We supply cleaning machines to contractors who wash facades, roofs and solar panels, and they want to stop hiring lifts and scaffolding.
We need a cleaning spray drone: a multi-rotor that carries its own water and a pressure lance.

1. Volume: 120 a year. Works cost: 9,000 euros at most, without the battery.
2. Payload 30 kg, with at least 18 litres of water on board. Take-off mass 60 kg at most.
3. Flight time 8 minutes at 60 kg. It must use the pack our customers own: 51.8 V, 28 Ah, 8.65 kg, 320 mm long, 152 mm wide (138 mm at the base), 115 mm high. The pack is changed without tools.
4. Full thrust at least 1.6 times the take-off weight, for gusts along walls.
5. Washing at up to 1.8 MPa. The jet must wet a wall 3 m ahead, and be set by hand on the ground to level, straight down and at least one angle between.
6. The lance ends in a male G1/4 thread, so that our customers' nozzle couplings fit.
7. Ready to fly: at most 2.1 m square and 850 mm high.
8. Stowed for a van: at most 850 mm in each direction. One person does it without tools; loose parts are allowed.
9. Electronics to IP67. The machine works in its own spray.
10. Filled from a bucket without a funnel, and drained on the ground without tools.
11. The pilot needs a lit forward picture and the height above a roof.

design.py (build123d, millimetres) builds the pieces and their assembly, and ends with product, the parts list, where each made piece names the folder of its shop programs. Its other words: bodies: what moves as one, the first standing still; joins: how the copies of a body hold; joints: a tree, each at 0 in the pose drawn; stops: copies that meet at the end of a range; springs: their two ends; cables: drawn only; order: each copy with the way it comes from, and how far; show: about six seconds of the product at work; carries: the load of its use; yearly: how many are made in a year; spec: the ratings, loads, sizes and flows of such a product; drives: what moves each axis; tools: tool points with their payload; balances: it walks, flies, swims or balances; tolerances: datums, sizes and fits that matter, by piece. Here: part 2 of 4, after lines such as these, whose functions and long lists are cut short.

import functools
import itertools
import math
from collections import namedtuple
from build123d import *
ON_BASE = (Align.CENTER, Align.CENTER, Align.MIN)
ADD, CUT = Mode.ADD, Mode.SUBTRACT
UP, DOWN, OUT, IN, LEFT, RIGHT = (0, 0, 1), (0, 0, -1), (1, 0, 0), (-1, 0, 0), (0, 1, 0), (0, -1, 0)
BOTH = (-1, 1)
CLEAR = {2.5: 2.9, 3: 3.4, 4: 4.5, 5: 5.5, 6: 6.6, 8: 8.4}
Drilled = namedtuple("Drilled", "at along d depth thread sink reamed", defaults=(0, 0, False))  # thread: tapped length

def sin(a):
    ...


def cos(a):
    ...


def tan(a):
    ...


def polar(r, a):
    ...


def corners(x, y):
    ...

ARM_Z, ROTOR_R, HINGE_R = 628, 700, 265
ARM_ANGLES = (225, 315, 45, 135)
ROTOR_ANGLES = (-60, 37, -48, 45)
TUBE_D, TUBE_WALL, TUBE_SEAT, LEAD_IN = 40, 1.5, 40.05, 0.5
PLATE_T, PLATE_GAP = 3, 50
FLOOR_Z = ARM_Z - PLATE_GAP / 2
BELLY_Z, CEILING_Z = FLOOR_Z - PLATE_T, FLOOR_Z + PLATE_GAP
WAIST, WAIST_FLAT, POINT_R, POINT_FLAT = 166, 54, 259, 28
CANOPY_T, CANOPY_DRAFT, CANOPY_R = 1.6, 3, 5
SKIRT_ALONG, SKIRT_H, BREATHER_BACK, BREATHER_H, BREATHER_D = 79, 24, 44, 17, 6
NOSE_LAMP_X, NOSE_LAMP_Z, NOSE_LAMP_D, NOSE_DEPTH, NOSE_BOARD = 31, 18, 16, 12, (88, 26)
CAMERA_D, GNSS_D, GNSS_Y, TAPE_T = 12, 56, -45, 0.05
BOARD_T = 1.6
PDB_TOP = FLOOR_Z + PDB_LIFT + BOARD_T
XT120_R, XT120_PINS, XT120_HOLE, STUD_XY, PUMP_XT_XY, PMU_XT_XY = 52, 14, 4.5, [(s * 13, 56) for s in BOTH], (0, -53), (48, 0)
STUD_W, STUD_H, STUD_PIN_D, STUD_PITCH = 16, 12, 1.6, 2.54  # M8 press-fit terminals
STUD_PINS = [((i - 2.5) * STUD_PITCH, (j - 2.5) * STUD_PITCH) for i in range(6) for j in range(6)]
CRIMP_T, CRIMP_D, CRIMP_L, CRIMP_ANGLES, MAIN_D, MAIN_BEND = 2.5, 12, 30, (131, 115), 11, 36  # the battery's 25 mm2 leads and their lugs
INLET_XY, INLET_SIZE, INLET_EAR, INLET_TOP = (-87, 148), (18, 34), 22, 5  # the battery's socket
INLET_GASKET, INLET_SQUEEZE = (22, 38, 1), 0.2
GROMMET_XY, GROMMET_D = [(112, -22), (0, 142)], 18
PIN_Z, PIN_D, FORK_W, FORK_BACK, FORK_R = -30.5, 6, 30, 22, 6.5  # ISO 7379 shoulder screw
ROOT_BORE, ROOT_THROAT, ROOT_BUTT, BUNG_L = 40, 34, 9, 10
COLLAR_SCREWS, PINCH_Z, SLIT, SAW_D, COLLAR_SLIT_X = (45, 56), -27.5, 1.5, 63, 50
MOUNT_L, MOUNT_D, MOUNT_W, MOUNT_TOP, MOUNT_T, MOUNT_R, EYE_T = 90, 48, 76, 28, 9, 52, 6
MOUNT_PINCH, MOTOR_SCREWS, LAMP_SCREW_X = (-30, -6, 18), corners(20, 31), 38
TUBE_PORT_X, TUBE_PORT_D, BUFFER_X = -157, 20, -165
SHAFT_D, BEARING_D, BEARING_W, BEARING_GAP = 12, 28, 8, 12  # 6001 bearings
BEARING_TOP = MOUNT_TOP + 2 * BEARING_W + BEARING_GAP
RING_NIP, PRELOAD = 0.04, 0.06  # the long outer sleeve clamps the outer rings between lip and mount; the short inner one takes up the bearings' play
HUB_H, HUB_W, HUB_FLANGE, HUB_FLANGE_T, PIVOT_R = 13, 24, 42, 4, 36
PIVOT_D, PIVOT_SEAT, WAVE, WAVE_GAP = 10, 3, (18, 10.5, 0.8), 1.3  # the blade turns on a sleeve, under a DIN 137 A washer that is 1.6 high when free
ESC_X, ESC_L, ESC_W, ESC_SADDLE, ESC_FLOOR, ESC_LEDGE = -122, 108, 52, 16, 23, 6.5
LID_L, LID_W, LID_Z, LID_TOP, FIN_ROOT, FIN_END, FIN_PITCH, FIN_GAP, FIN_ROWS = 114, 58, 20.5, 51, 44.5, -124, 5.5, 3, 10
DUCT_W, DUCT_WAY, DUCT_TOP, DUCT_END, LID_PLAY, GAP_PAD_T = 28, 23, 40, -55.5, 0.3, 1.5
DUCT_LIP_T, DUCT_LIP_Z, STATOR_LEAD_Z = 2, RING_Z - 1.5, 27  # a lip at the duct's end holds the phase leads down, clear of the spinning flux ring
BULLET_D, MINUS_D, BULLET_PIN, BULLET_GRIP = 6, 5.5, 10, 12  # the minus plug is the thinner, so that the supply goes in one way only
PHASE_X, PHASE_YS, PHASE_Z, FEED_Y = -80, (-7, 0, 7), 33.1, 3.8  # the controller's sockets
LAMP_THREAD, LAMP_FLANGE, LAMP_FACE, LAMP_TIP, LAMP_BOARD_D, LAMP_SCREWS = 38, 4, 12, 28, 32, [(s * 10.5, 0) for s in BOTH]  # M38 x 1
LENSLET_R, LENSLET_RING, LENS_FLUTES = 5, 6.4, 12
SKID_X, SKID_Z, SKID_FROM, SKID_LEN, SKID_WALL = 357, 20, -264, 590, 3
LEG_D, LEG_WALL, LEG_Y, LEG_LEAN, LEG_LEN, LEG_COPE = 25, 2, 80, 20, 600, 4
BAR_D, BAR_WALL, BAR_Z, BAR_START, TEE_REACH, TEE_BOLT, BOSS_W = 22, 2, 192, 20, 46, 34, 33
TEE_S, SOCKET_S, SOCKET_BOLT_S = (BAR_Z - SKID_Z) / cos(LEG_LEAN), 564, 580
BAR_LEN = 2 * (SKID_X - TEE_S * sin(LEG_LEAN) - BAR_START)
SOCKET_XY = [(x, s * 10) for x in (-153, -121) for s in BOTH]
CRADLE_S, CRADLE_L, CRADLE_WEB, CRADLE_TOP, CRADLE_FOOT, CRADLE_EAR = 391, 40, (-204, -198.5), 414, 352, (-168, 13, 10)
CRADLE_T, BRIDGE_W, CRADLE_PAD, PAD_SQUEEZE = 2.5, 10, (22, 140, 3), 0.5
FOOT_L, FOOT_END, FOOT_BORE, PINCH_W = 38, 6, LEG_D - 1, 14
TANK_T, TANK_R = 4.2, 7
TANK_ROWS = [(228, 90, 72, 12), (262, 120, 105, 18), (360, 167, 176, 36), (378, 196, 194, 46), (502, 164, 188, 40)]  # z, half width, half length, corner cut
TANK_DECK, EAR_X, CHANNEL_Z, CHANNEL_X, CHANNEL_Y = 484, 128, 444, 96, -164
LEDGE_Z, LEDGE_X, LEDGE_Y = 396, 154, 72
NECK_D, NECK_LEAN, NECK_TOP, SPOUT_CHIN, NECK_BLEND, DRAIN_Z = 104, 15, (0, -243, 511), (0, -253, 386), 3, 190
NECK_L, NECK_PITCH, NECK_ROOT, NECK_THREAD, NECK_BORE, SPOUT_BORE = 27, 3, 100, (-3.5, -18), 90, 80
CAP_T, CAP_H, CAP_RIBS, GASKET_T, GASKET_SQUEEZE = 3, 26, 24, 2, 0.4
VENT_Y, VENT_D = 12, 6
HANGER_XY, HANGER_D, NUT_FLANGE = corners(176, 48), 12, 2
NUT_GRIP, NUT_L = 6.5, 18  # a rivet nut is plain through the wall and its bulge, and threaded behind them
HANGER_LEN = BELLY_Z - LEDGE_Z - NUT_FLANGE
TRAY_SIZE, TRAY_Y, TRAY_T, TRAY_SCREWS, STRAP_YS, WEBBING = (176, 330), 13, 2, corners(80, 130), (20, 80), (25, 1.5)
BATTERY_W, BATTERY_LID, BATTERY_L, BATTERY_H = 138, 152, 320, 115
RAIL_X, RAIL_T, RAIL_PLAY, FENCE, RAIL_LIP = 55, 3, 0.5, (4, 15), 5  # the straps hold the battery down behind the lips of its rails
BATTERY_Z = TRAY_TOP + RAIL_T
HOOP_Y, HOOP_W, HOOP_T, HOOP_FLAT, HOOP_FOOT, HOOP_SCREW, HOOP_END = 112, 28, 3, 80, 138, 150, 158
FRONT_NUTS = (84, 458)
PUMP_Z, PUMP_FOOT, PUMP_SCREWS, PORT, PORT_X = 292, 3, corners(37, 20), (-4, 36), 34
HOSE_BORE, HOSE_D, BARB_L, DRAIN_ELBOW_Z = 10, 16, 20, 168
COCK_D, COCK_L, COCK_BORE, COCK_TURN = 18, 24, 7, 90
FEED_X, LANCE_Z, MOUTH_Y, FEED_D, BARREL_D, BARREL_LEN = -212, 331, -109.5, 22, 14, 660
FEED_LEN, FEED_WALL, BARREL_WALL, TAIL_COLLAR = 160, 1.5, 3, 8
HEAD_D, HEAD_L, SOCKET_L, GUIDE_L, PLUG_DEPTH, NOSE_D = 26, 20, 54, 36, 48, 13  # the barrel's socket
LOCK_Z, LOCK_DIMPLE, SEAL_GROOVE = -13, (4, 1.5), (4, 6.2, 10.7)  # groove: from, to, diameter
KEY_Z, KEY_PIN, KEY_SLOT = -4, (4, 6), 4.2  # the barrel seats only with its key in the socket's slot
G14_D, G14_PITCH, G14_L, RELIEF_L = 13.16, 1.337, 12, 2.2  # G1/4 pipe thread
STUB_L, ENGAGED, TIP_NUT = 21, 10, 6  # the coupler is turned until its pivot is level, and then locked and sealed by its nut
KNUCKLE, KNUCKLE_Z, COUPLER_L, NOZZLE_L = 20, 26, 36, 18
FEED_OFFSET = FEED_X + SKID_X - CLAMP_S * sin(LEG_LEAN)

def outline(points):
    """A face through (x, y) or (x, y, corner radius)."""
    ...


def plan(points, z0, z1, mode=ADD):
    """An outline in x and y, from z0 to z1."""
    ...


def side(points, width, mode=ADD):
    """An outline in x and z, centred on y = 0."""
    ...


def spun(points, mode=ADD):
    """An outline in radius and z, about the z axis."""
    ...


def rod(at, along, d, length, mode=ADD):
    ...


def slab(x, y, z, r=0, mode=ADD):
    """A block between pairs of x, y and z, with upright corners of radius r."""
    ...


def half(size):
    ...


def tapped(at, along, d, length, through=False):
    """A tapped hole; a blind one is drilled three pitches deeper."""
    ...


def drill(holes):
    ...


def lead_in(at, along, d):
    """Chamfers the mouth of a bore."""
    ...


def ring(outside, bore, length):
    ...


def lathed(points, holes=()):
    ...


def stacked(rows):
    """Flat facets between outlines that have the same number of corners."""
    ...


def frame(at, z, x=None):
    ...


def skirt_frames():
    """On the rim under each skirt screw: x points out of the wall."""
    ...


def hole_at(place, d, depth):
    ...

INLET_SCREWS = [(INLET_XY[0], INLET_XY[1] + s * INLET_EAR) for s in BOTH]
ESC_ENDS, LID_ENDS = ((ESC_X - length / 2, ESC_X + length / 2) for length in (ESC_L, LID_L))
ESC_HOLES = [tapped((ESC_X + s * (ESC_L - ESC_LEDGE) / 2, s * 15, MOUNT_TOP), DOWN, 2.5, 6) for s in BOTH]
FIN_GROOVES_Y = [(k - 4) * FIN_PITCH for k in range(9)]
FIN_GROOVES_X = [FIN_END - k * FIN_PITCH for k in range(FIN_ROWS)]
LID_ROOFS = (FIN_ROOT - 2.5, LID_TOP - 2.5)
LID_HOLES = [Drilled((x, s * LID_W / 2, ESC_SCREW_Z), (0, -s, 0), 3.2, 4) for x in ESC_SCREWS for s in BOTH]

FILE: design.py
def make_controller_lid():
    ends, room = LID_ENDS, (ESC_ENDS[0] - LID_PLAY, ESC_ENDS[1] + LID_PLAY)
    with BuildPart() as part:
        slab(ends, half(LID_W), (LID_Z, LID_TOP), 6)
        duct = [(ends[1] - 1, 20), (ends[1], 20), (ends[1], DUCT_W / 2, 3.2), (DUCT_END, DUCT_W / 2, 2)]
        plan(duct + [(x, -y, *r) for x, y, *r in duct[::-1]], LID_Z, DUCT_TOP)  # roof over the phase leads
        slab(room, half(ESC_W + LID_PLAY), (LID_Z, LID_ROOFS[0]), 4.2, CUT)
        slab((FIN_END + 5, room[1]), half(ESC_W + LID_PLAY), (LID_Z, LID_ROOFS[1]), 4.2, CUT)
        slab((room[1] - 1, DUCT_END), half(DUCT_WAY), (LID_Z, DUCT_LIP_Z), mode=CUT)
        slab((room[1] - 7, DUCT_END - DUCT_LIP_T), half(DUCT_WAY), (LID_Z, DUCT_TOP - 2), 6.2, CUT)
        for y in FIN_GROOVES_Y:
            slab((ends[0], FIN_END), (y - FIN_GAP / 2, y + FIN_GAP / 2), (FIN_ROOT, LID_TOP), mode=CUT)
        for x in FIN_GROOVES_X:
            slab((x - FIN_GAP / 2, x + FIN_GAP / 2), half(LID_W), (FIN_ROOT, LID_TOP), mode=CUT)
        drill(LID_HOLES)
    return part.part


POWER_STAGE = ((ESC_ENDS[0] + 8, FIN_END - 2), (-19, 19))
STAGE_TOP = LID_ROOFS[0] - 0.8 * GAP_PAD_T
BULLET_SOCKETS = [*[Drilled((PHASE_X, y, PHASE_Z), IN, BULLET_D, BULLET_PIN + 0.5) for y in PHASE_YS],
                  *[Drilled((TUBE_PORT_X, s * FEED_Y, MOUNT_TOP), UP, d, BULLET_PIN + 0.5) for s, d in ((-1, BULLET_D), (1, MINUS_D))]]


def make_gap_pad():
    """Squeezed by a fifth between the power stage and the lid."""
    with BuildPart() as part:
        slab(*POWER_STAGE, (STAGE_TOP, STAGE_TOP + GAP_PAD_T), 2)
    return part.part


def make_speed_controller():
    """Potted board: the power stage lies under the lid's fins, the capacitors behind it."""
    top = MOUNT_TOP + BOARD_T
    with BuildPart() as part:
        slab(ESC_ENDS, (-22, 22), (MOUNT_TOP, top), 2)
        slab(*POWER_STAGE, (top, STAGE_TOP), 2)
        for y in (-13, 0, 13):
            rod((FIN_END + 6, y, top + 6), OUT, 12.5, 25)
        slab((PHASE_X - 12, PHASE_X), half(DUCT_WAY), (top, top + 8))
        drill([Drilled(hole.at, UP, CLEAR[2.5], BOARD_T) for hole in ESC_HOLES] + BULLET_SOCKETS)
    return part.part


PLUG_R, GROOVE_R, GROOVE_END = TUBE_D / 2 - TUBE_WALL - 0.25, 17.95, LAMP_FLANGE + 2.4
HOLDER_PLUG = [(PLUG_R - 0.5, -14), (PLUG_R, -13.5), (PLUG_R, 0), (23, 0), (23, LAMP_FLANGE)]
HOLDER_NOSE = [(GROOVE_R, LAMP_FLANGE), (GROOVE_R, GROOVE_END), (LAMP_THREAD / 2, GROOVE_END), (LAMP_THREAD / 2, LAMP_FACE - 0.7), (LAMP_THREAD / 2 - 0.7, LAMP_FACE)]
HOLDER_BORE = [(5, LAMP_FACE), (5, LAMP_FACE - 5), (14, LAMP_FACE - 5), (14, -14)]
HOLDER_HOLES = [tapped((x, y, LAMP_FACE), DOWN, 2.5, 5, True) for x, y in LAMP_SCREWS] + [tapped((0, s * PLUG_R, LAMP_SCREW_X - MOUNT_L / 2), (0, -s, 0), 3, 4.5, True) for s in BOTH]


def make_lamp_holder():
    return lathed(HOLDER_PLUG + HOLDER_NOSE + HOLDER_BORE, HOLDER_HOLES)


def make_lamp_board():
    with BuildPart() as part:
        rod((0, 0, 0), UP, LAMP_BOARD_D, BOARD_T)
        drill([Drilled((x, y, 0), UP, 2.7, BOARD_T) for x, y in LAMP_SCREWS])
    return part.part


LENS_CORE, LENS_THREAD_END = LAMP_THREAD - 1.1, LAMP_FACE + 0.2


def make_lamp_lens():
    r = LAMP_THREAD / 2
    with BuildPart() as part:
        spun([(r + 0.15, LAMP_FLANGE), (r + 2.6, LAMP_FLANGE), (r + 2.2, 16.2, 1.5), (18.4, 16.8, 0.8), (16.5, LAMP_TIP, 8), (0, LAMP_TIP), (0, LAMP_TIP - 2), (14.8, LAMP_TIP - 2, 6), (16.7, 14.8, 1),
              (LENS_CORE / 2, 14.2, 0.6), (LENS_CORE / 2 + 0.05, LENS_THREAD_END), (r, LENS_THREAD_END), (r, GROOVE_END), (r + 0.1, GROOVE_END)])
        with Locations(*[(x, y, LAMP_TIP) for x, y in [(0, 0)] + [polar(LENSLET_RING, a) for a in range(0, 360, 60)]]):
            Sphere(LENSLET_R, 53, align=ON_BASE)
        with Locations((0, 0, 16)), PolarLocations(18.1, LENS_FLUTES, 15):
            Cone(1.5, 1, 6, align=ON_BASE)
    return part.part


def make_hose_eye():
    """Hangs under pod 1 on a pinch screw; a ground hose can be tied to it."""
    with BuildPart() as part:
        side([(-5, 4, 2), (5, 4, 2), (7, -12), (-7, -12)], EYE_T)
        rod((0, -EYE_T / 2, -15), LEFT, 20, 8)
        rod((0, -EYE_T / 2, -15), LEFT, 9, 8, CUT)
        rod((0, -EYE_T / 2, 0), LEFT, CLEAR[4], EYE_T, CUT)
    return part.part


# ---------------------------------------------------------------- Landing gear
LEG_HOLES = [Drilled((0, LEG_D / 2, z), RIGHT, d, LEG_D) for z, d in ((0, LEG_D), (TEE_S, CLEAR[4]), (CRADLE_S, CLEAR[4]), (SOCKET_BOLT_S, CLEAR[5]))]
BAR_HOLES = [Drilled((0, BAR_D / 2, z), RIGHT, CLEAR[4], BAR_D) for z in (TEE_BOLT - BAR_START, BAR_LEN - TEE_BOLT + BAR_START)]


def make_leg():
    """Origin on the skid's axis; the lower end is coped to the skid."""
    with BuildPart() as part:
        rod((0, 0, LEG_COPE), UP, LEG_D, LEG_LEN - LEG_COPE)
        rod((0, 0, 0), UP, LEG_D - 2 * LEG_WALL, LEG_LEN, CUT)
        drill(LEG_HOLES)
    return part.part


def make_skid():
    return ring(LEG_D, LEG_D - 2 * SKID_WALL, SKID_LEN)


def make_cross_bar():
    with BuildPart() as part:
        add(ring(BAR_D, BAR_D - 2 * BAR_WALL, BAR_LEN))
        drill(BAR_HOLES)
    return part.part


def make_foot():
    """A ribbed cap; the skid's end lies at z = 0."""
    r, bore = SKID_Z, FOOT_BORE / 2
    ribs = [p for z in (8, 15, 22) for p in ((r, z - 1.5), (r - 1.8, z - 0.7), (r - 1.8, z + 0.7), (r, z + 1.5))]
    return lathed([(0, -FOOT_END), (r, -FOOT_END, 6), *ribs, (r, 27), (bore + 2.5, FOOT_L - FOOT_END), (bore, FOOT_L - FOOT_END), (bore, 0), (0, 0)])


LEG_WAY = (sin(LEG_LEAN), 0, cos(LEG_LEAN))


def along_leg(s, across=0):
    return s * sin(LEG_LEAN) + across * cos(LEG_LEAN), s * cos(LEG_LEAN) - across * sin(LEG_LEAN)


def leg_sleeve(d, length, mode=ADD):
    rod(Vector(LEG_WAY) * (-length / 2), LEG_WAY, d, length, mode)


def make_tee():
    with BuildPart() as part:
        leg_sleeve(LEG_D + 6, 44)
        rod((0, 0, 0), OUT, BAR_D + 6, TEE_REACH)
        for x in (0, TEE_BOLT):
            rod((x, BOSS_W / 2, 0), RIGHT, 11, BOSS_W)
            rod((x, BOSS_W / 2, 0), RIGHT, CLEAR[4], BOSS_W, CUT)
        leg_sleeve(LEG_D + 0.3, 60, CUT)
        rod((BAR_START, 0, 0), OUT, BAR_D + 0.3, TEE_REACH, CUT)
        lead_in(Vector(LEG_WAY) * -22, LEG_WAY, LEG_D + 0.3)
        lead_in((TEE_REACH, 0, 0), IN, BAR_D + 0.3)
    return part.part


LEANED = Rot(0, LEG_LEAN, 0)
PINCHES = [LEANED * frame((0, LEG_D / 2 + 8.5, 0), OUT, LEFT), frame((FEED_OFFSET, 0, -FEED_D / 2 - 8.5), OUT, DOWN)]  # z along the bolt, x away from the tube


def make_lance_clamp():
    with BuildPart() as part:
        leg_sleeve(LEG_D + 7, 22)
        slab((0, FEED_OFFSET), (-9, 9), (-8, 6))
        rod((FEED_OFFSET, 9, 0), RIGHT, FEED_D + 7, 18)
        with Locations(*PINCHES):
            with Locations((-4, 0)):
                Box(18, 14, PINCH_W)
            Box(30, 30, SLIT, mode=CUT)
            Cylinder(CLEAR[4] / 2, PINCH_W, mode=CUT)
        leg_sleeve(LEG_D + 0.2, 60, CUT)
        rod((FEED_OFFSET, 10, 0), RIGHT, FEED_D + 0.2, 20, CUT)
        lead_in(Vector(LEG_WAY) * -11, LEG_WAY, LEG_D + 0.2)
        for s in BOTH:
            lead_in((FEED_OFFSET, s * 9, 0), (0, -s, 0), FEED_D + 0.2)
    return part.part


CRADLE_AT = (along_leg(CRADLE_S)[0] - SKID_X, 0, along_leg(CRADLE_S)[1] + SKID_Z)
(KNEE_Z, KNEE_X, *_), (BELT_Z, BELT_X, *_) = TANK_ROWS[2:4]
BELT = frame((-(KNEE_X + BELT_X) / 2, 0, (KNEE_Z + BELT_Z) / 2), (KNEE_Z - BELT_Z, 0, KNEE_X - BELT_X), (KNEE_X - BELT_X, 0, BELT_Z - KNEE_Z))  # under the tank's shoulder: x up its slope, z out of it


def make_tank_cradle():
    """Spans the two legs of a side. The tank's shoulder lies on its hollow beam, and its ears stand in the tank's recess; the hangers only hold the tank down."""
    shift = lambda points: [(x - CRADLE_AT[0], z - CRADLE_AT[2], *r) for x, z, *r in points]
    seat = [(BELT * Pos(u, 0, CRADLE_PAD[2] - PAD_SQUEEZE)).position for u in (-12, 12)]
    (outer, inner), (tip, ear_w, ear_h) = CRADLE_WEB, CRADLE_EAR
    beam = outline(shift([*[(p.X, p.Z) for p in seat], (inner, BELT_Z - 2), (outer, BELT_Z - 2), (outer, CRADLE_FOOT + 10, 4), (outer + 12, CRADLE_FOOT, 4), (seat[0].X - 4, CRADLE_FOOT, 4)]))
    bridge = outline([along_leg(2 - CRADLE_L / 2), *shift([(outer + 1, CRADLE_FOOT + 14), (outer + 1, CRADLE_TOP - 1)]), along_leg(CRADLE_L / 2 - 2)])
    post = outline(shift([(outer, BELT_Z - 3), (inner, BELT_Z - 3), (inner, CRADLE_TOP), (outer, CRADLE_TOP)]))
    hollow_beam, ear, end = beam - offset(beam, -CRADLE_T), LEDGE_Y - 0.8, LEG_Y + BRIDGE_W / 2
    with BuildPart() as part:
        extrude(Plane.XZ * hollow_beam, end, both=True)
        for s in BOTH:
            extrude(Plane.XZ.offset(-s * end) * post, end - ear + ear_w, dir=(0, -s, 0))
            slab((outer - CRADLE_AT[0], tip - CRADLE_AT[0]), sorted((s * ear, s * (ear - ear_w))), (CRADLE_TOP - ear_h - CRADLE_AT[2], CRADLE_TOP - CRADLE_AT[2]), 3)
            extrude(Plane.XZ.offset(-s * LEG_Y) * bridge, BRIDGE_W / 2, both=True)
            start = Vector(0, s * LEG_Y) - Vector(LEG_WAY) * (CRADLE_L / 2)
            rod(start, LEG_WAY, LEG_D + 6, CRADLE_L)
            rod((0, s * LEG_Y + BOSS_W / 2, 0), RIGHT, 11, BOSS_W)
            rod((0, s * LEG_Y + BOSS_W / 2, 0), RIGHT, CLEAR[4], BOSS_W, CUT)
            rod(start, LEG_WAY, LEG_D + 0.3, 2 * CRADLE_L, CUT)
            lead_in(start, LEG_WAY, LEG_D + 0.3)
    return part.part


def make_cradle_pad():
    with BuildPart() as part:
        slab(half(CRADLE_PAD[0]), half(CRADLE_PAD[1]), (0, CRADLE_PAD[2]), 3)
    return part.part


def on_leg(s, across=0):
    """x and z of a point on a leg, from the middle of the lower plate's underside."""
    x, z = along_leg(s, across)
    return x - SKID_X, z + SKID_Z - BELLY_Z


SOCKET_FLANGE = 7
SOCKET_MOUTH, SOCKET_BOLT = on_leg(SOCKET_S), on_leg(SOCKET_BOLT_S)
SOCKET_HOLES = [tapped((x, y, 0), DOWN, 4, SOCKET_FLANGE + (x < -140), x > -140) for x, y in SOCKET_XY]
SOCKET_BORE = Drilled((SOCKET_MOUTH[0], 0, SOCKET_MOUTH[1]), LEG_WAY, LEG_D + 0.15, LEG_LEN - SOCKET_S, sink=LEG_D + 1)
SOCKET_CROSS = [Drilled((SOCKET_BOLT[0], BOSS_W / 2, SOCKET_BOLT[1]), RIGHT, CLEAR[5], BOSS_W)]


def make_leg_socket():
    wall = BOSS_W / 2 - 0.5
    outer, inner, end = on_leg(SOCKET_S, -wall), on_leg(SOCKET_S, wall), SOCKET_XY[-1][0] + 6
    with BuildPart() as part:
        side([(outer[0] - outer[1] * tan(LEG_LEAN), 0), (*outer, 2), (*inner, 2), (inner[0] - (inner[1] + SOCKET_FLANGE) * tan(LEG_LEAN), -SOCKET_FLANGE, 6.5), (end, -SOCKET_FLANGE, 2), (end, 0)], BOSS_W)
        drill([SOCKET_BORE, *SOCKET_HOLES, *SOCKET_CROSS])
    return part.part


# ---------------------------------------------------------------- Tank
NECK = Pos(*NECK_TOP) * Rot(NECK_LEAN, 0, 0)
DRAIN = Pos(0, 0, DRAIN_Z) * Rot(180, 0, 0)
SPOUTS = [mouth * Pos(0, 0, -NECK_L) for mouth in (NECK, DRAIN)]
EAR_Z = TANK_ROWS[-1][0]


def tank_wall(z, row):
    """A frame on the front wall, between a row and the next; z points out."""
    (z0, _, y0, _), (z1, _, y1, _) = TANK_ROWS[row:row + 2]
    return frame((0, -y0 - (y1 - y0) * (z - z0) / (z1 - z0), z), (0, z0 - z1, y0 - y1), OUT)


PUMP = tank_wall(PUMP_Z, 1)
M4_NUTS = ([Pos(x, y, CHANNEL_Z) for x, y in TRAY_SCREWS] + [Pos(x, y, EAR_Z) for x, y in corners(HOOP_SCREW, HOOP_Y)] + [PUMP * Pos(x, y) for x, y in PUMP_SCREWS]
           + [tank_wall(FRONT_NUTS[1], 3) * Pos(s * FRONT_NUTS[0], 0) for s in BOTH])
M6_NUTS = [Pos(x, y, LEDGE_Z) for x, y in HANGER_XY]
TANK_HOLES = [hole_at(p, d, TANK_T + 1.5) for d, places in ((6, M4_NUTS), (9, M6_NUTS), (SPOUT_BORE, SPOUTS)) for p in places]


def hollow(x, y, z, draft):
    """A recess that opens upward from z, between pairs of x and y."""
    return stacked([[(x[0] - d, y[0] - d, z + h), (x[1] + d, y[0] - d, z + h), (x[1] + d, y[1] + d, z + h), (x[0] - d, y[1] + d, z + h)] for h, d in ((0, 0), (120, 120 * tan(draft)))])


@functools.cache
def tank_body(inset=0):
    """The tank without its spouts; with inset, the room inside it."""
    if inset:
        return offset(tank_body(), -inset)
    eight = lambda w, l, c: [(i * x, j * y) for i, j in ((1, 1), (-1, 1), (-1, -1), (1, -1)) for x, y in ((w, l - c), (w - 1.5 * c, l))[::i * j]]
    with BuildPart() as part:
        add(stacked([[(x, y, z) for x, y in eight(*size)] for z, *size in TANK_ROWS]))
        add(hollow((-EAR_X, EAR_X), (-250, 250), TANK_DECK, 22), mode=CUT)
        add(hollow((-CHANNEL_X, CHANNEL_X), (CHANNEL_Y, 250), CHANNEL_Z, 2), mode=CUT)
        for s in BOTH:
            add(hollow(sorted((s * LEDGE_X, s * 250)), (-LEDGE_Y, LEDGE_Y), LEDGE_Z, 1.5), mode=CUT)
        fillet(part.edges(), TANK_R)
    return part.part


@functools.cache
def tank_skin(inset=0):
    """The closed moulding; with inset, the room inside it."""
    r, body = NECK_D / 2 - inset, tank_body(inset)
    with BuildPart() as spout:
        rod((SPOUTS[0] * Pos(0, 0, -inset)).position, -Plane(NECK).z_dir, 2 * r, 230)
        split(bisect_by=Plane(SPOUT_CHIN, z_dir=(0, 1, 2)).offset(inset))
        fillet(spout.faces().sort_by(Axis.Z)[0].edges(), 14 - inset)
        fillet(spout.faces().sort_by(Axis.Z)[-1].edges(), TANK_R - inset)
        slab(half(NECK_D), (CHANNEL_Y - TANK_R - inset / 2, 0), (CHANNEL_Z - 20, TANK_DECK), mode=CUT)
    with BuildPart() as part:
        add(body)
        add(spout.part)
        fillet(part.edges(Select.NEW), NECK_BLEND + inset)
        rod((0, 0, DRAIN_Z + NECK_L + inset), UP, 2 * r, 30)
        fillet(part.edges(Select.NEW), NECK_BLEND + inset)
        fillet(part.faces().sort_by(Axis.Z)[0].edge(), TANK_R - inset)
    return part.part


def make_tank():
    outside, inside = tank_skin(), tank_skin(TANK_T)
    with BuildPart() as part:
        add(outside)
        add(inside, mode=CUT)
        drill(TANK_HOLES)
    return part.part


SPIGOT_R, RELIEF_END = SPOUT_BORE / 2 - 0.1, NECK_THREAD[1] - 2 * NECK_PITCH
NECK_NOSE = [(NECK_ROOT / 2, 0), (NECK_ROOT / 2, NECK_THREAD[0]), (NECK_D / 2, NECK_THREAD[0] - 2)]
NECK_FOOT = [(NECK_D / 2, -NECK_L), (SPIGOT_R, -NECK_L), (SPIGOT_R, -NECK_L - 4.5), (SPIGOT_R - LEAD_IN, -NECK_L - 5)]
NECK_INSIDE = [(SPIGOT_R - 4, -NECK_L - 5), (SPIGOT_R - 4, RELIEF_END), (NECK_BORE / 2, NECK_THREAD[1]), (NECK_BORE / 2, 0)]


def make_tank_neck():
    relief = [(NECK_D / 2, NECK_THREAD[1]), (NECK_ROOT / 2, NECK_THREAD[1]), (NECK_ROOT / 2, RELIEF_END), (NECK_D / 2, RELIEF_END)]
    return lathed(NECK_NOSE + relief + NECK_FOOT + NECK_INSIDE)


CAP_SEAT, CAP_CORE = GASKET_T - GASKET_SQUEEZE, NECK_D - 3.2
CAP_RIM = CAP_SEAT + CAP_T - CAP_H


def cap_shell():
    """Skirt, top and grip ribs; the neck's rim lies at z = 0."""
    r, top = NECK_D / 2, CAP_SEAT + CAP_T
    spun([(r, CAP_RIM), (r + CAP_T, CAP_RIM), (r + CAP_T - 0.5, top, 5), (0, top), (0, CAP_SEAT), (CAP_CORE / 2, CAP_SEAT, 0.8), (CAP_CORE / 2 + 0.05, NECK_THREAD[0]), (r, NECK_THREAD[0])])
    with Locations((0, 0, CAP_RIM)), PolarLocations(r + CAP_T - 0.8, CAP_RIBS, 180 / CAP_RIBS):
        Cone(2, 1.3, CAP_H - 6, align=ON_BASE)


def make_filler_cap():
    top = CAP_SEAT + CAP_T
    with BuildPart() as part:
        cap_shell()
        extrude(Plane.XY.offset(top) * outline([(-47, -0.9), (47, -0.9), (47, 0.9), (-47, 0.9)]), 2.5, dir=UP, taper=8)  # grip bar
        with Locations((0, VENT_Y, CAP_SEAT)):
            Cone(VENT_D / 2 + 0.1, VENT_D / 2, CAP_T, align=ON_BASE, mode=CUT)
    return part.part


def make_drain_cap():
    with BuildPart() as part:
        cap_shell()
        rod((0, 0, CAP_SEAT), UP, 16.2, CAP_T, CUT)
    return part.part


def make_cap_gasket():
    return ring(CAP_CORE + 0.3, NECK_BORE - 4, GASKET_T)


HANGER_STUD = 18
HANGER = [(0, -HANGER_STUD), (2.3, -HANGER_STUD), (3, 0.7 - HANGER_STUD), (3, -2), (2.2, -2), (2.2, 0), (HANGER_D / 2, 0), (HANGER_D / 2, HANGER_LEN), (0, HANGER_LEN)]
HANGER_HOLES = [tapped((0, 0, HANGER_LEN), DOWN, 6, 12), Drilled((HANGER_D / 2, 0, HANGER_LEN - 60), IN, 4, HANGER_D)]  # the cross hole takes a tommy bar


def make_hanger():
    return lathed(HANGER, HANGER_HOLES)


def make_battery_tray():
    with BuildPart() as part:
        with BuildSketch():
            with Locations((0, TRAY_Y)):
                RectangleRounded(*TRAY_SIZE, 10)
            with Locations(*TRAY_SCREWS):
                Circle(CLEAR[4] / 2, mode=CUT)
            with Locations(*[(s * (BATTERY_LID / 2 + WEBBING[1] / 2), y) for s in BOTH for y in STRAP_YS]):
                RectangleRounded(5, WEBBING[0] + 3, 2, mode=CUT)
            for s in BOTH:
                with Locations(*[(s * 32, y) for y in range(-96, 97, 24)]):
                    SlotOverall(54, 9, rotation=s * 30, mode=CUT)
        extrude(amount=TRAY_T)
    return part.part


def battery_rail(hand):
    """The battery slides in over the ramp, between the fences, and drops behind the lip; the tank's wall stops it in front."""
    front, rear, stop, fence = TRAY_Y - TRAY_SIZE[1] / 2 + 2, TRAY_Y + TRAY_SIZE[1] / 2, BATTERY_L / 2 + RAIL_PLAY, BATTERY_W / 2 + RAIL_PLAY
    runner = outline([(front, 0), (rear, 0), (rear, 1.5), (stop + 6, RAIL_T + RAIL_LIP, 4), (stop, RAIL_T + RAIL_LIP), (stop, RAIL_T), (front, RAIL_T)])
    with BuildPart() as part:
        extrude(Plane.YZ.offset(RAIL_X) * runner, fence + FENCE[0] - RAIL_X, dir=OUT)
        plan([(fence, front), (fence + FENCE[0], front), (fence + FENCE[0], stop), (fence + FENCE[0] - 1.5, stop), (fence, stop - 12)], 0, FENCE[1])
        for x, y in TRAY_SCREWS[2:]:
            slab((RAIL_X + 2, x + 7), (y - 7, y + 7), (0, RAIL_T), 5)
            rod((x, y, 0), UP, CLEAR[4], RAIL_T, CUT)
        if hand < 0:
            mirror(about=Plane.YZ, mode=Mode.REPLACE)
    return part.part


def make_right_rail():
    return battery_rail(1)


def make_left_rail():
    return battery_rail(-1)


HOOP_RISE, HOOP_R, HOOP_SLOT = BATTERY_Z + BATTERY_H + RAIL_LIP + 1 - EAR_Z - NUT_FLANGE, 4, (56, 10)
HOOP_ANGLE = math.degrees(math.atan2(HOOP_RISE, HOOP_FOOT - HOOP_FLAT))


def make_battery_hoop():
    """A strip from ear to ear of the tank, over the battery."""
    shift = HOOP_T * tan(HOOP_ANGLE / 2)
    under = [(HOOP_END, 0), (HOOP_FOOT, 0, HOOP_R + HOOP_T), (HOOP_FLAT, HOOP_RISE, HOOP_R)]
    over = [(HOOP_FLAT + shift, HOOP_RISE + HOOP_T, HOOP_R + HOOP_T), (HOOP_FOOT + shift, HOOP_T, HOOP_R), (HOOP_END, HOOP_T)]
    flip = lambda points: [(-x, *rest) for x, *rest in points[::-1]]
    with BuildPart() as part:
        side(under + flip(under) + flip(over) + over, HOOP_W)
        for s in BOTH:
            with BuildSketch(Plane((s * (HOOP_FOOT + HOOP_FLAT) / 2, 0, HOOP_RISE / 2), (cos(HOOP_ANGLE), 0, -s * sin(HOOP_ANGLE)), (s * sin(HOOP_ANGLE), 0, cos(HOOP_ANGLE)))):
                SlotOverall(*HOOP_SLOT)
            extrude(amount=2 * HOOP_T, both=True, mode=CUT)
            rod((s * HOOP_SCREW, 0, 0), UP, CLEAR[5], HOOP_T, CUT)
    return part.part


# ---------------------------------------------------------------- Lance: z forward, y up
WATER_R, SPIGOT_L, SPIGOT_FIT = BARREL_D / 2 - BARREL_WALL, 6, FEED_D / 2 - FEED_WALL - 0.1
GUIDE_R, SEAL_R = BARREL_D / 2 + 0.05, NOSE_D / 2 + 0.025
SOCKET_OUTSIDE = [(SPIGOT_FIT - LEAD_IN, -SOCKET_L - SPIGOT_L), (SPIGOT_FIT, LEAD_IN - SOCKET_L - SPIGOT_L), (SPIGOT_FIT, -SOCKET_L), (FEED_D / 2, -SOCKET_L), (FEED_D / 2, -HEAD_L), (HEAD_D / 2, -HEAD_L), (HEAD_D / 2, 0)]
SOCKET_INSIDE = [(GUIDE_R + LEAD_IN, 0), (GUIDE_R, -LEAD_IN), (GUIDE_R, -GUIDE_L), (SEAL_R, -GUIDE_L - 2), (SEAL_R, -PLUG_DEPTH), (WATER_R, -PLUG_DEPTH), (WATER_R, -SOCKET_L - SPIGOT_L)]
LOCK_HOLE = tapped((0, -HEAD_D / 2, LOCK_Z), LEFT, 5, HEAD_D / 2 - GUIDE_R + 0.6, True)


def make_lance_socket():
    """The long bore carries the barrel's weight; the seal passes the lock screw's hole untouched, and seats in the smaller bore behind it."""
    with BuildPart() as part:
        spun(SOCKET_OUTSIDE + SOCKET_INSIDE)
        with BuildSketch(Plane.XZ):
            SlotCenterToCenter(2 * (0.5 - KEY_Z), KEY_SLOT, rotation=90)
        extrude(amount=HEAD_D, mode=CUT)
        drill([LOCK_HOLE])
    return part.part


def make_feed_tube():
    return ring(FEED_D, FEED_D - 2 * FEED_WALL, FEED_LEN)


def grooved(points, grooves, holes=()):
    with BuildPart() as part:
        spun(points)
        for z0, z1, d in grooves:
            spun([(d / 2, z0), (d, z0), (d, z1), (d / 2, z1)], CUT)
        drill(holes)
    return part.part


SHOULDER, NOSE_L = BARREL_LEN - STUB_L, PLUG_DEPTH - GUIDE_L
BARREL_NOSE = [(NOSE_D / 2 - LEAD_IN, 0), (NOSE_D / 2, LEAD_IN), (NOSE_D / 2, NOSE_L), (BARREL_D / 2, NOSE_L + 1)]
BARREL_TIP = [(BARREL_D / 2, SHOULDER), (G14_D / 2, SHOULDER), (G14_D / 2, BARREL_LEN - 1), (G14_D / 2 - 1, BARREL_LEN)]
BARREL_RELIEF = (SHOULDER, SHOULDER + RELIEF_L, 11.2)
DIMPLES = [Drilled((0, -BARREL_D / 2, PLUG_DEPTH + z), LEFT, *LOCK_DIMPLE) for z in (LOCK_Z, KEY_Z)]

def make_barrel():
    """The lock screw's point in one dimple holds it against the water's thrust; the key is welded into the other."""
    return grooved([(WATER_R, 0), *BARREL_NOSE, *BARREL_TIP, (WATER_R, BARREL_LEN)], [SEAL_GROOVE, BARREL_RELIEF], DIMPLES)


TAIL_R, TAIL_END = HOSE_BORE / 2 + 0.4, TAIL_COLLAR + BARB_L
TAIL = [(3, -SPIGOT_L), (SPIGOT_FIT - LEAD_IN, -SPIGOT_L), (SPIGOT_FIT, LEAD_IN - SPIGOT_L), (SPIGOT_FIT, 0), (FEED_D / 2, 0), (FEED_D / 2, TAIL_COLLAR), (TAIL_R, TAIL_COLLAR),
        (TAIL_R, TAIL_END - 4), (HOSE_BORE / 2 - 0.8, TAIL_END), (3, TAIL_END)]
TAIL_GROOVES = [(TAIL_COLLAR + z, TAIL_COLLAR + z + 3, HOSE_BORE - 0.2) for z in (4.5, 10)]  # the clip squeezes the hose into them


def make_hose_tail():
    return grooved(TAIL, TAIL_GROOVES)


RADAR_DROP, RADAR_PINCH = 26, 18.5


def make_radar_bracket():
    """Clamps on the rear cross bar, which lies along x."""
    with BuildPart() as part:
        rod((4, 0, 0), OUT, BAR_D + 7, 16)
        slab((4, 20), half(PINCH_W), (-RADAR_DROP, RADAR_PINCH + 5))
        slab((-13, 20), (-15, 15), (-RADAR_DROP, 4 - RADAR_DROP), 3)
        rod((0, 0, 0), OUT, BAR_D + 0.2, 21, CUT)
        lead_in((4, 0, 0), OUT, BAR_D + 0.2)
        slab((0, 21), half(SLIT), (0, 30), mode=CUT)
        rod((12, PINCH_W / 2, RADAR_PINCH), RIGHT, CLEAR[4], PINCH_W, CUT)
    return part.part


# ---------------------------------------------------------------- Standard parts
def hexagon(flats, z0, z1, mode=ADD):
    plan([polar(flats / 2 / cos(30), a) for a in range(0, 360, 60)], z0, z1, mode)


def screw(kind, d, length):
    """cap: ISO 4762; button: ISO 7380; sunk: ISO 10642; tapping: pan head for plastics."""
    r, tip = d / 2, [(0, -length), (0.38 * d, -length), (d / 2, 0.12 * d - length)]
    cap, button = {3: 2.75, 4: 3.5, 5: 4.25}.get(d, 0.83 * d), {8: 7}.get(d, 0.92 * d)
    head = {"cap": [(r, 0), (cap, 0), (cap, 0.9 * d), (cap - 0.1 * d, d), (0, d)],
            "button": [(r, 0), (button, 0), (button, 0.1 * d), (0.75 * d, 0.36 * d), (0.42 * d, 0.55 * d), (0, 0.55 * d)],
            "sunk": [(r, -0.62 * d), (1.12 * d, 0), (0, 0)],
            "tapping": [(r, 0), (0.95 * d, 0), (0.95 * d, 0.48 * d), (0.62 * d, 0.83 * d), (0, 0.83 * d)]}[kind]
    with BuildPart() as part:
        spun(([(0, -length), (0.1 * d, -length), (r, 0.8 * d - length)] if kind == "tapping" else tip) + head)
        hexagon((0.78 if kind == "cap" else 0.6) * d, head[-1][1] - 0.4 * d, head[-1][1], CUT)
    return part.part


def lock_nut(d):
    flats, body, height = {4: (7, 3.2, 5), 5: (8, 4.7, 6.2), 6: (10, 5.2, 7)}[d]
    with BuildPart() as part:
        hexagon(flats, 0, body)
        rod((0, 0, 0), UP, 0.88 * flats, height)
        rod((0, 0, 0), UP, d, height, CUT)
    return part.part


SHOULDER_THREAD, THUMB_L, DOG_L = 9.5, 10, 2.5


def shoulder_screw():
    r, end = PIN_D / 2 - 0.01, -FORK_W - SHOULDER_THREAD
    with BuildPart() as part:
        spun([(0, end), (2, end), (2.5, end + 0.5), (2.5, -FORK_W), (r, -FORK_W), (r, 0), (5, 0), (5, 4), (4.5, 4.5), (0, 4.5)])
        hexagon(3, 2, 4.5, CUT)
    return part.part


def thumb_screw():
    with BuildPart() as part:
        spun([(0, -THUMB_L), (1.75, -THUMB_L), (1.75, DOG_L - THUMB_L), (2.5, DOG_L - THUMB_L), (2.5, 0), (7, 0), (7, 6, 1), (0, 6)])
        with PolarLocations(7.4, 12):
            Cylinder(1, 6, align=ON_BASE, mode=CUT)
    return part.part


def spring_pin(d, length):
    # Drawn as fitted, without its slot
    return lathed([(0.3 * d, 0), (0.42 * d, 0), (d / 2, 0.2 * d), (d / 2, length - 0.2 * d), (0.42 * d, length), (0.3 * d, length)])


def pin(d, length):
    return lathed([(0, 0), (0.4 * d, 0), (d / 2, 0.1 * d), (d / 2, length - 0.1 * d), (0.4 * d, length), (0, length)])


def o_ring(bore, cord):
    return Torus((bore + cord) / 2, cord / 2)


def curved_washer():
    """Drawn 0.1 into each neighbour, which it presses."""
    r, bore, t = WAVE[0] / 2, WAVE[1] / 2, WAVE[2]
    bow = lambda lift: [(-r, lift - 0.1), (0, lift + WAVE_GAP + 0.1 - t), (r, lift - 0.1)]
    with BuildPart() as part:
        with BuildSketch(Plane.XZ):
            with BuildLine():
                arcs = [ThreePointArc(*bow(lift)) for lift in (0, t)]
                for end in (0, 1):
                    Line(*[arc @ end for arc in arcs])
            make_face()
        extrude(amount=r, both=True)
        Cylinder(r - 0.05, 4 * WAVE_GAP, mode=Mode.INTERSECT)
        Cylinder(bore, 4 * WAVE_GAP, mode=CUT)
    return part.part


def rivet_nut(d, shank, flange):
    # The bulge that setting raises behind the wall is left out
    plain = 0.57 * d
    return lathed([(0, -NUT_L), (shank / 2, -NUT_L), (shank / 2, 0), (flange / 2, 0), (flange / 2, NUT_FLANGE), (plain, NUT_FLANGE), (plain, -NUT_GRIP), (d / 2, -NUT_GRIP), (d / 2, 1 - NUT_L), (0, 1 - NUT_L)])


def hose_clip():
    with BuildPart() as part:
        rod((0, 0, 0), UP, HOSE_D + 0.8, 7)
        rod((HOSE_D / 2 + 1.5, -5, 3.5), LEFT, 2.8, 11)
        rod((HOSE_D / 2 + 1.5, 6, 3.5), LEFT, 4.5, 1.5)
        rod((0, 0, 0), UP, HOSE_D - 0.4, 7, CUT)
    return part.part


def grommet(ways):
    """Grips and seals each cable in a hole of its own."""
    r = GROMMET_D / 2
    return lathed([(0, -2), (r + 1.2, -2), (r + 1.2, 0), (r, 0), (r, PLATE_T), (r + 1.2, PLATE_T), (r + 1.2, PLATE_T + 2), (0, PLATE_T + 2)], [Drilled((x, y, -2), UP, d, PLATE_T + 4) for x, y, d in ways])


def root_bung():
    """A hole for each lead; the slits that let it close round leads that have their plugs are left out."""
    r = ROOT_BORE / 2
    return lathed([(0, 0), (r + 0.7, 0), (r + 0.7, BUNG_L - 1.5), (r - 0.8, BUNG_L), (0, BUNG_L)], [Drilled((y, z, 0), UP, d, BUNG_L) for y, z, d in BUNG_WAYS])


def breather():
    r = BREATHER_D / 2
    return lathed([(2, -6), (r - 0.2, -6), (r + 0.4, -CANOPY_T - 0.3), (r, -CANOPY_T - 0.3), (r, 0), (5.5, 0), (5.5, 2.5, 1.2), (0, 2.5), (0, 1), (2, 1)])


def port_bush():
    r = TUBE_PORT_D / 2
    return lathed([(r - 1.5, -8), (r - 0.3, -8), (r, -7), (r, 0), (r + 1.5, 0), (r + 1.5, 1.2), (r - 1.5, 1.2)])


def vent_valve():
    r = VENT_D / 2
    return lathed([(2, -5), (r, -5), (r + 1, -1), (r + 1, 0), (r + 0.1, 0), (r, CAP_T), (r + 1.5, CAP_T), (r + 1.2, CAP_T + 0.8), (2, CAP_T + 0.8)])


# ---------------------------------------------------------------- Bought units
FC_SIZE, FC_PAD, PMU_SIZE, RECEIVER_SIZE, HUB_SIZE, VIDEO_SIZE = (48, 72, 18), 3, (38, 54, 14), (30, 46, 12), (36, 56, 12), (66, 44, 22)
PMU_XY, RECEIVER_XY, CAN_XY, VIDEO_XY = (100, 26), (-100, 0), (-92, -10), (0, -103)
XT120_SIZE, XT30_SIZE, PLUG_L, XT30_GRIP, PUMP_PLUG_L = (26, 12, 24), (10.5, 5.5, 8), 18, 7, 42
PLUG_GRIP = 0.04  # plugs are held by friction
XT120_Z = PDB_TOP + XT120_SIZE[1] / 2 - ARM_Z
BUNG_Y, BUNG_Z = 5.5, -10.4
BUNG_WAYS = [(-BUNG_Y, BUNG_Z, 5), (BUNG_Y, BUNG_Z, 5), (0, BUNG_Z + 6, 3)]  # y, z and diameter of the plus, minus and signal lead
FILTER_L, METER_L, BARB_NUT, VALVE_L, PORT_THREAD = 38, 26, 16, 22, 16


def module(size, fan=False):
    """A cased electronic unit with a row of sockets in each end."""
    w, l, h = size
    with BuildPart() as part:
        slab(half(w), half(l), (0, h), 4)
        chamfer(part.faces().sort_by(Axis.Z)[-1].edges(), 1)
        with Locations(*[(x, y, h / 2) for x, y in corners(w / 5, l / 2)]):
            Box(w / 4, 3, 4, mode=CUT)
        if fan:
            spun([(6, h - 4), (16, h - 4), (16, h), (6, h)], CUT)
    return part.part


def pad(w, l, h):
    return Box(w, l, h, align=ON_BASE)


def keyed(w, t):
    """The outline of an XT connector: two corners are cut off, so that it mates one way only."""
    return [(-w / 2, -t / 2), (w / 2 - t / 4, -t / 2), (w / 2, -t / 4), (w / 2, t / 4), (w / 2 - t / 4, t / 2), (-w / 2, t / 2)]


def xt_socket(size):
    w, t, length = size
    with BuildPart() as part:
        plan(keyed(w, t), 0, length)
        plan(keyed(w - 2, t - 2), length / 2, length, CUT)
    return part.part


def xt_plug(size, grip):
    w, t, length = size
    with BuildPart() as part:
        plan(keyed(w - 2 + PLUG_GRIP, t - 2 + PLUG_GRIP), length / 2, length)
        plan(keyed(w, t), length, length + grip)
    return part.part


def bullet_plug(d):
    """Its hollow pin is slit into four fingers, whose crowned tips spring in the socket."""
    r = (d + PLUG_GRIP) / 2
    with BuildPart() as part:
        crown = [(r - 0.3, -BULLET_PIN), (r, 1 - BULLET_PIN), (r, 2.5 - BULLET_PIN), (r - 0.15, 3 - BULLET_PIN)]
        spun([(0, 0), (r - 0.6, 0), (r - 0.6, -BULLET_PIN), *crown, (r - 0.15, 0), (d / 2 + 0.4, 0), (d / 2 + 0.4, BULLET_GRIP), (0, BULLET_GRIP)])
        with Locations((0, 0, -BULLET_PIN)), PolarLocations(r, 4, 45):
            Box(2, 0.3, BULLET_PIN - 0.5, align=ON_BASE, mode=CUT)
    return part.part


def power_terminal():
    with BuildPart() as part:
        Box(STUD_W, STUD_W, STUD_H, align=ON_BASE)
        with Locations(*[(x, y, -3) for x, y in STUD_PINS]):
            Cylinder((STUD_PIN_D + 0.03) / 2, 3, align=ON_BASE)
        rod((0, 0, STUD_H), DOWN, 8, STUD_H - 1, CUT)
    return part.part


def cable_lug():
    with BuildPart() as part:
        plan([(-STUD_W / 2, -STUD_W / 2, 7), (STUD_W / 2, -STUD_W / 2), (14, -4), (14, 4), (STUD_W / 2, STUD_W / 2), (-STUD_W / 2, STUD_W / 2, 7)], 0, CRIMP_T)
        rod((11, 0, CRIMP_D / 2 + 0.2), OUT, CRIMP_D, CRIMP_L - 11)
        rod((0, 0, 0), UP, CLEAR[8], CRIMP_T, CUT)
    return part.part


def battery_socket():
    """Hangs through the lower plate; its flange lies under it, and its ears set the gasket's squeeze."""
    w, l, t = INLET_GASKET
    with BuildPart() as part:
        slab(half(w), half(2 * INLET_EAR + 8), (-5, 0), 3)
        slab(half(w), half(l), (INLET_SQUEEZE - t, 0), mode=CUT)
        slab(half(INLET_SIZE[0]), half(INLET_SIZE[1]), (-16, INLET_TOP), 3.2)
        slab(half(INLET_SIZE[0] - 3), half(INLET_SIZE[1] - 3), (-16, -6), 2, CUT)
        drill([tapped((0, y - INLET_XY[1], 0), DOWN, 3, 5, True) for _, y in INLET_SCREWS])
    return part.part


def flange_gasket():
    w, l, t = INLET_GASKET
    with BuildPart() as part:
        slab(half(w), half(l), (INLET_SQUEEZE - t, INLET_SQUEEZE), 3)
        slab(half(INLET_SIZE[0]), half(INLET_SIZE[1]), (-t, t), 3.2, CUT)
    return part.part


def battery_plug():
    with BuildPart() as part:
        slab(half(INLET_SIZE[0] - 3 + PLUG_GRIP), half(INLET_SIZE[1] - 3 + PLUG_GRIP), (-16, -6), 2)
        slab(half(INLET_SIZE[0]), half(INLET_SIZE[1]), (-40, -16), 3.2)
    return part.part


def battery():
    band = BATTERY_H - 33
    with BuildPart() as part:
        slab(half(BATTERY_W), half(BATTERY_L), (0, band), 4)
        side([(-BATTERY_LID / 2, band), (BATTERY_LID / 2, band), (BATTERY_LID / 2, BATTERY_H, 4), (-BATTERY_LID / 2, BATTERY_H, 4)], BATTERY_L)
        slab(half(BATTERY_W + 6), half(BATTERY_L - 12), (34, 42))
        with Locations((0, -BATTERY_L / 2, band + 15)), GridLocations(14, 0, 9, 1):
            Box(1.5, 1.6, 26, mode=CUT)
        for s in BOTH:
            rod((s * (BATTERY_LID / 2 - 6), -BATTERY_L / 2, BATTERY_H - 8), RIGHT, 7.5, 2)
    return part.part


def battery_strap():
    t, x, under = WEBBING[1], BATTERY_LID / 2, -TRAY_T - RAIL_T
    with BuildPart() as part:
        side([(-x - t, under - t, 1 + t), (x + t, under - t, 1 + t), (x + t, BATTERY_H + t, 4 + t), (-x - t, BATTERY_H + t, 4 + t)], WEBBING[0])
        side([(-x, under, 1), (x, under, 1), (x, BATTERY_H, 4), (-x, BATTERY_H, 4)], WEBBING[0], CUT)
    return part.part


def camera():
    with BuildPart() as part:
        rod((0, 0, 0), DOWN, CAMERA_D, 15)
        slab((-9.5, 9.5), (-9.5, 9.5), (-25, -15), 2)
        with Locations((0, 0, 5)):
            Sphere(6, mode=CUT)
    return part.part


def gnss_antenna():
    return lathed([(0, 0), (GNSS_D / 2, 0), (GNSS_D / 2, 4, 2), (GNSS_D / 4, 9.5, 20), (0, 9.5)])


def radio_antenna():
    return lathed([(0, -62), (3.5, -62, 2), (4.5, -12), (5.5, -12), (5.5, 0), (3, 0), (3, 11), (0, 11)])


def buffer():
    return lathed([(0, -17), (4, -17, 2), (4, -6), (6, -5), (6, 0), (3, 0), (3, TUBE_WALL), (3.6, TUBE_WALL + 0.4), (2, 4.5), (0, 4.5)])


def pump():
    """Origin on the tank's wall, y up the wall: foot, head with its two ports, and the motor below."""
    y, z = PORT
    with BuildPart() as part:
        slab((-44, 44), (-30, 30), (NUT_FLANGE, NUT_FLANGE + PUMP_FOOT), 4)
        slab((-20, 20), (-26, 26), (NUT_FLANGE, z))
        revolve(Plane.XY.offset(z) * outline([(0, -58), (25, -58, 4), (25, -22), (28, -22, 2), (28, 16, 2), (24, 16), (22, 30, 5), (5, 30), (4, 40), (0, 40)]), Axis((0, 0, z), LEFT))
        for a in range(30, 180, 40):
            rod((27 * cos(a), -20, z + 27 * sin(a)), LEFT, 7, 34)
        rod((-PORT_X, y, z), OUT, 24, 2 * PORT_X)
        for s in BOTH:
            rod((s * PORT_X, y, z), (-s, 0, 0), 8, PORT_X - 6, CUT)
            rod((s * PORT_X, y, z), (-s, 0, 0), PORT_THREAD, 12, CUT)
        drill([Drilled((x, y, NUT_FLANGE), UP, CLEAR[4], PUMP_FOOT) for x, y in PUMP_SCREWS])
    return part.part


def pump_plug():
    """Two halves, and the ring that screws them together."""
    return lathed([(0, 0), (3.5, 0), (5, 10), (5, 16), (6.5, 16), (6.5, 26), (5, 26), (5, 32), (4.5, PUMP_PLUG_L), (0, PUMP_PLUG_L)])


def fitting(length, flats, barb=False):
    """A body in the water line: a male thread below z = 0, and a female thread or a hose barb at its end."""
    with BuildPart() as part:
        rod((0, 0, 0), DOWN, PORT_THREAD, 10)
        hexagon(flats, 0, 9)
        rod((0, 0, 0), UP, flats - 1, length)
        rod((0, 0, length), *((UP, HOSE_BORE + 0.4, BARB_L) if barb else (DOWN, PORT_THREAD, 12, CUT)))
        rod((0, 0, -10), UP, 7.5, length + BARB_L + 10, CUT)
    return part.part


BOWL_Z, BOWL_D, BOWL_SEAT, BOWL_THREAD, BOWL_STUB = 25, 20, 14, 14, 5  # M14 x 1
BOWL = frame((BOWL_SEAT, 0, BOWL_Z), OUT)


def water_filter():
    """x points down, to the bowl."""
    with BuildPart() as part:
        add(fitting(FILTER_L, 26))
        rod((PORT_THREAD / 2 + 1, 0, BOWL_Z), OUT, BOWL_D - 2, BOWL_SEAT - PORT_THREAD / 2 - 1)
        rod(BOWL.position, OUT, BOWL_THREAD, BOWL_STUB)
    return part.part


def filter_bowl():
    r, bore = BOWL_D / 2, BOWL_THREAD / 2
    return lathed([(bore, 0), (r, 0), (r, 4), (r - 1, 4), (r - 1.5, 11, 4), (0, 11), (0, BOWL_STUB + 2), (bore, BOWL_STUB + 2)])


ELBOW_SEAT, ELBOW_DROP, ELBOW_REACH = CAP_SEAT + CAP_T, DRAIN_Z - DRAIN_ELBOW_Z, 15


def drain_elbow():
    """The cock's body: the pump's barb on one side, the drain spout on the other."""
    with BuildPart() as part:
        spun([(0, -10), (PORT_THREAD / 2, -10), (PORT_THREAD / 2, ELBOW_SEAT), (13, ELBOW_SEAT), (13, ELBOW_SEAT + 4), (9, ELBOW_SEAT + 4), (9, ELBOW_DROP), (0, ELBOW_DROP)])
        rod((0, -COCK_L / 2, ELBOW_DROP), LEFT, COCK_D + 6, COCK_L + 2)
        rod((0, 0, ELBOW_DROP), OUT, 15, ELBOW_REACH)
        rod((-ELBOW_REACH - 8, 0, ELBOW_DROP), OUT, HOSE_BORE + 0.4, 2 * ELBOW_REACH + 8 + BARB_L)
        rod((0, 0, -10), UP, COCK_BORE + 0.5, ELBOW_DROP + 10, CUT)
        rod((-ELBOW_REACH - 8, 0, ELBOW_DROP), OUT, COCK_BORE + 0.5, 2 * ELBOW_REACH + 8 + BARB_L, CUT)
        rod((0, -COCK_L / 2, ELBOW_DROP), LEFT, COCK_D, COCK_L, CUT)
    return part.part


def drain_cock():
    """The L-bored plug with its wing handle: one way it shuts the tank, the other it drains it."""
    with BuildPart() as part:
        rod((0, COCK_L / 2 - 0.05, 0), RIGHT, COCK_D - 0.05, COCK_L + 2)
        slab((-14, 14), (-COCK_L / 2 - 10, -COCK_L / 2 - 1), (-2.5, 2.5), 3)
        Sphere(COCK_BORE / 2 + 0.5, mode=CUT)
        for port in (DOWN, OUT):
            rod((0, 0, 0), port, COCK_BORE + 0.5, COCK_D / 2, CUT)
    return part.part


def elbow_nut():
    with BuildPart() as part:
        hexagon(24, 0, 8)
        rod((0, 0, 0), UP, PORT_THREAD, 8, CUT)
    return part.part


def coupler_nut():
    with BuildPart() as part:
        hexagon(19, 0, TIP_NUT)
        rod((0, 0, 0), UP, G14_D, TIP_NUT, CUT)
    return part.part


BALL_Z, BALL_R, JET_D = -6, 6.3, 1


def coupler_body():
    """Origin on its lock nut. Its half of the knuckle is square where it stops the head, level and pointing down."""
    r = KNUCKLE / 2
    with BuildPart() as part:
        hexagon(19, 0, KNUCKLE_Z - r - 0.1)
        extrude(Plane.YZ * outline([(-r, KNUCKLE_Z - r - 1), (r, KNUCKLE_Z - r - 1), (r, KNUCKLE_Z + r), (-r, KNUCKLE_Z + r, r)]), r, dir=OUT)
        for x, d, length in ((0, 11, 2), (-2, 8, 5), (-7, 11, r - 7), (-r, 14, 1.5)):  # the hollow spindle, with its water groove and its cap
            rod((x, 0, KNUCKLE_Z), IN, d, length)
        drill([Drilled((0, 0, 0), UP, G14_D, G14_L), Drilled((0, 0, G14_L), UP, 8, 2), Drilled((4.5, 0, G14_L + 1), UP, 4, KNUCKLE_Z - G14_L),
               Drilled((6.5, 0, KNUCKLE_Z), IN, 5, 14), Drilled((-4.5, 0, KNUCKLE_Z), UP, 4, 4.5)])
    return part.part


def coupler_head():
    """Origin on the pivot."""
    r = KNUCKLE / 2
    with BuildPart() as part:
        spun([(0, r), (9.5, r), (9.5, r + 7), (11.5, r + 8), (11.5, COUPLER_L, 1.5), (0, COUPLER_L)])
        extrude(Plane.YZ * outline([(-r + 0.5, r + 1), (-r + 0.5, 0.5 - r, r - 0.6), (r - 0.5, 0.5 - r, r - 0.6), (r - 0.5, r + 1)]), r, dir=IN)
        drill([Drilled((0, 0, COUPLER_L), DOWN, 11.8, 18), Drilled((0, 0, COUPLER_L), DOWN, 8, COUPLER_L - r - 2), Drilled((-4.5, 0, 0), UP, 4, r + 5), Drilled((0, 0, 0), IN, 11.05, r)])
        with Locations((0, 0, COUPLER_L + BALL_Z)), PolarLocations(BALL_R, 6):
            Sphere(1.5)  # the balls that lock the nozzle; their sliding sleeve is drawn in one with the head
    return part.part


def nozzle():
    return lathed([(3, -18), (5.9, -18), (5.9, BALL_Z - 1.8), (BALL_R - 1.55, BALL_Z - 0.6), (BALL_R - 1.55, BALL_Z + 0.6), (5.9, BALL_Z + 1.8), (5.9, 0), (9, 0), (9, 3), (13, 4, 1), (13, NOZZLE_L, 3), (5, NOZZLE_L), (4, NOZZLE_L - 3), (JET_D / 2, NOZZLE_L - 3), (JET_D / 2, NOZZLE_L - 6), (3, NOZZLE_L - 9)])


def hose(start, between, end):
    """From barb to barb; start and end are frames at their roots."""
    a, b = Plane(start), Plane(end)
    points = [*(a.origin + a.z_dir * d for d in range(0, BARB_L + 6, 5)), *between, *(b.origin + b.z_dir * d for d in range(BARB_L + 5, -1, -5))]
    with BuildPart() as part:
        with BuildLine():
            Spline(*points, tangents=(a.z_dir, -b.z_dir))
        with BuildSketch(a):
            Circle(HOSE_D / 2)
            Circle(HOSE_BORE / 2, mode=CUT)
        sweep()
    return part.part


# ---------------------------------------------------------------- Places
def nested(*levels):
    """Each place of a level in each place of the level before."""
    return [functools.reduce(lambda a, b: a * b, chain) for chain in itertools.product(*[v if isinstance(v, list) else [v] for v in levels])]


def copies(piece, *levels):
    return [place * piece for place in nested(*levels)]


def on(points, z, way=UP):
    return [frame((x, y, z), way, OUT) for x, y in points]


def heads(holes):
    """The places of screws that sit on the mouths of these holes."""
    return [frame(h.at, -Vector(h.along)) for h in holes]


def crosswise(x, z, width):
    """A bolt along y through something of that width: the place of its head, and of its nut."""
    return frame((x, width / 2, z), LEFT), frame((x, -width / 2, z), RIGHT)


ARMS = [Pos(0, 0, ARM_Z) * Rot(0, 0, a) for a in ARM_ANGLES]
HINGES, PODS = nested(ARMS, Pos(HINGE_R, 0)), nested(ARMS, Pos(ROTOR_R, 0))
ROTORS = [pod * Rot(0, 0, r - a) for pod, r, a in zip(PODS, ROTOR_ANGLES, ARM_ANGLES)]
PIVOTS = [Rot(0, 0, a) * Pos(PIVOT_R, 0) for a in (0, 180)]
ALONG = frame((0, 0, 0), OUT, DOWN)
LAMP = Pos(MOUNT_L / 2, 0) * ALONG
OUTER_RINGS, INNER_RINGS = ([Pos(0, 0, z) for z in (MOUNT_TOP + lift, BEARING_TOP - BEARING_W)] for lift in (0, PRELOAD))
SKIRTS, NOSE = nested(Pos(0, 0, FLOOR_Z), skirt_frames()), Pos(0, -WAIST, FLOOR_Z)
NOSE_FACE = NOSE * frame((0, 0, NOSE_LAMP_Z), RIGHT, OUT)
NOSE_PCB = NOSE_FACE * Pos(0, 0, -NOSE_DEPTH - BOARD_T)
XT120S = nested(ARMS, frame((XT120_R, 0, XT120_Z), OUT, LEFT))
XT30S = [Pos(*PUMP_XT_XY, PDB_TOP), Pos(*PMU_XT_XY, PDB_TOP) * Rot(0, 0, 90)]
CRIMPS = [Pos(x, y, PDB_TOP + STUD_H) * Rot(0, 0, a) for (x, y), a in zip(STUD_XY, CRIMP_ANGLES)]
SIDES = [Rot(0, 0, a) for a in (0, 180)]
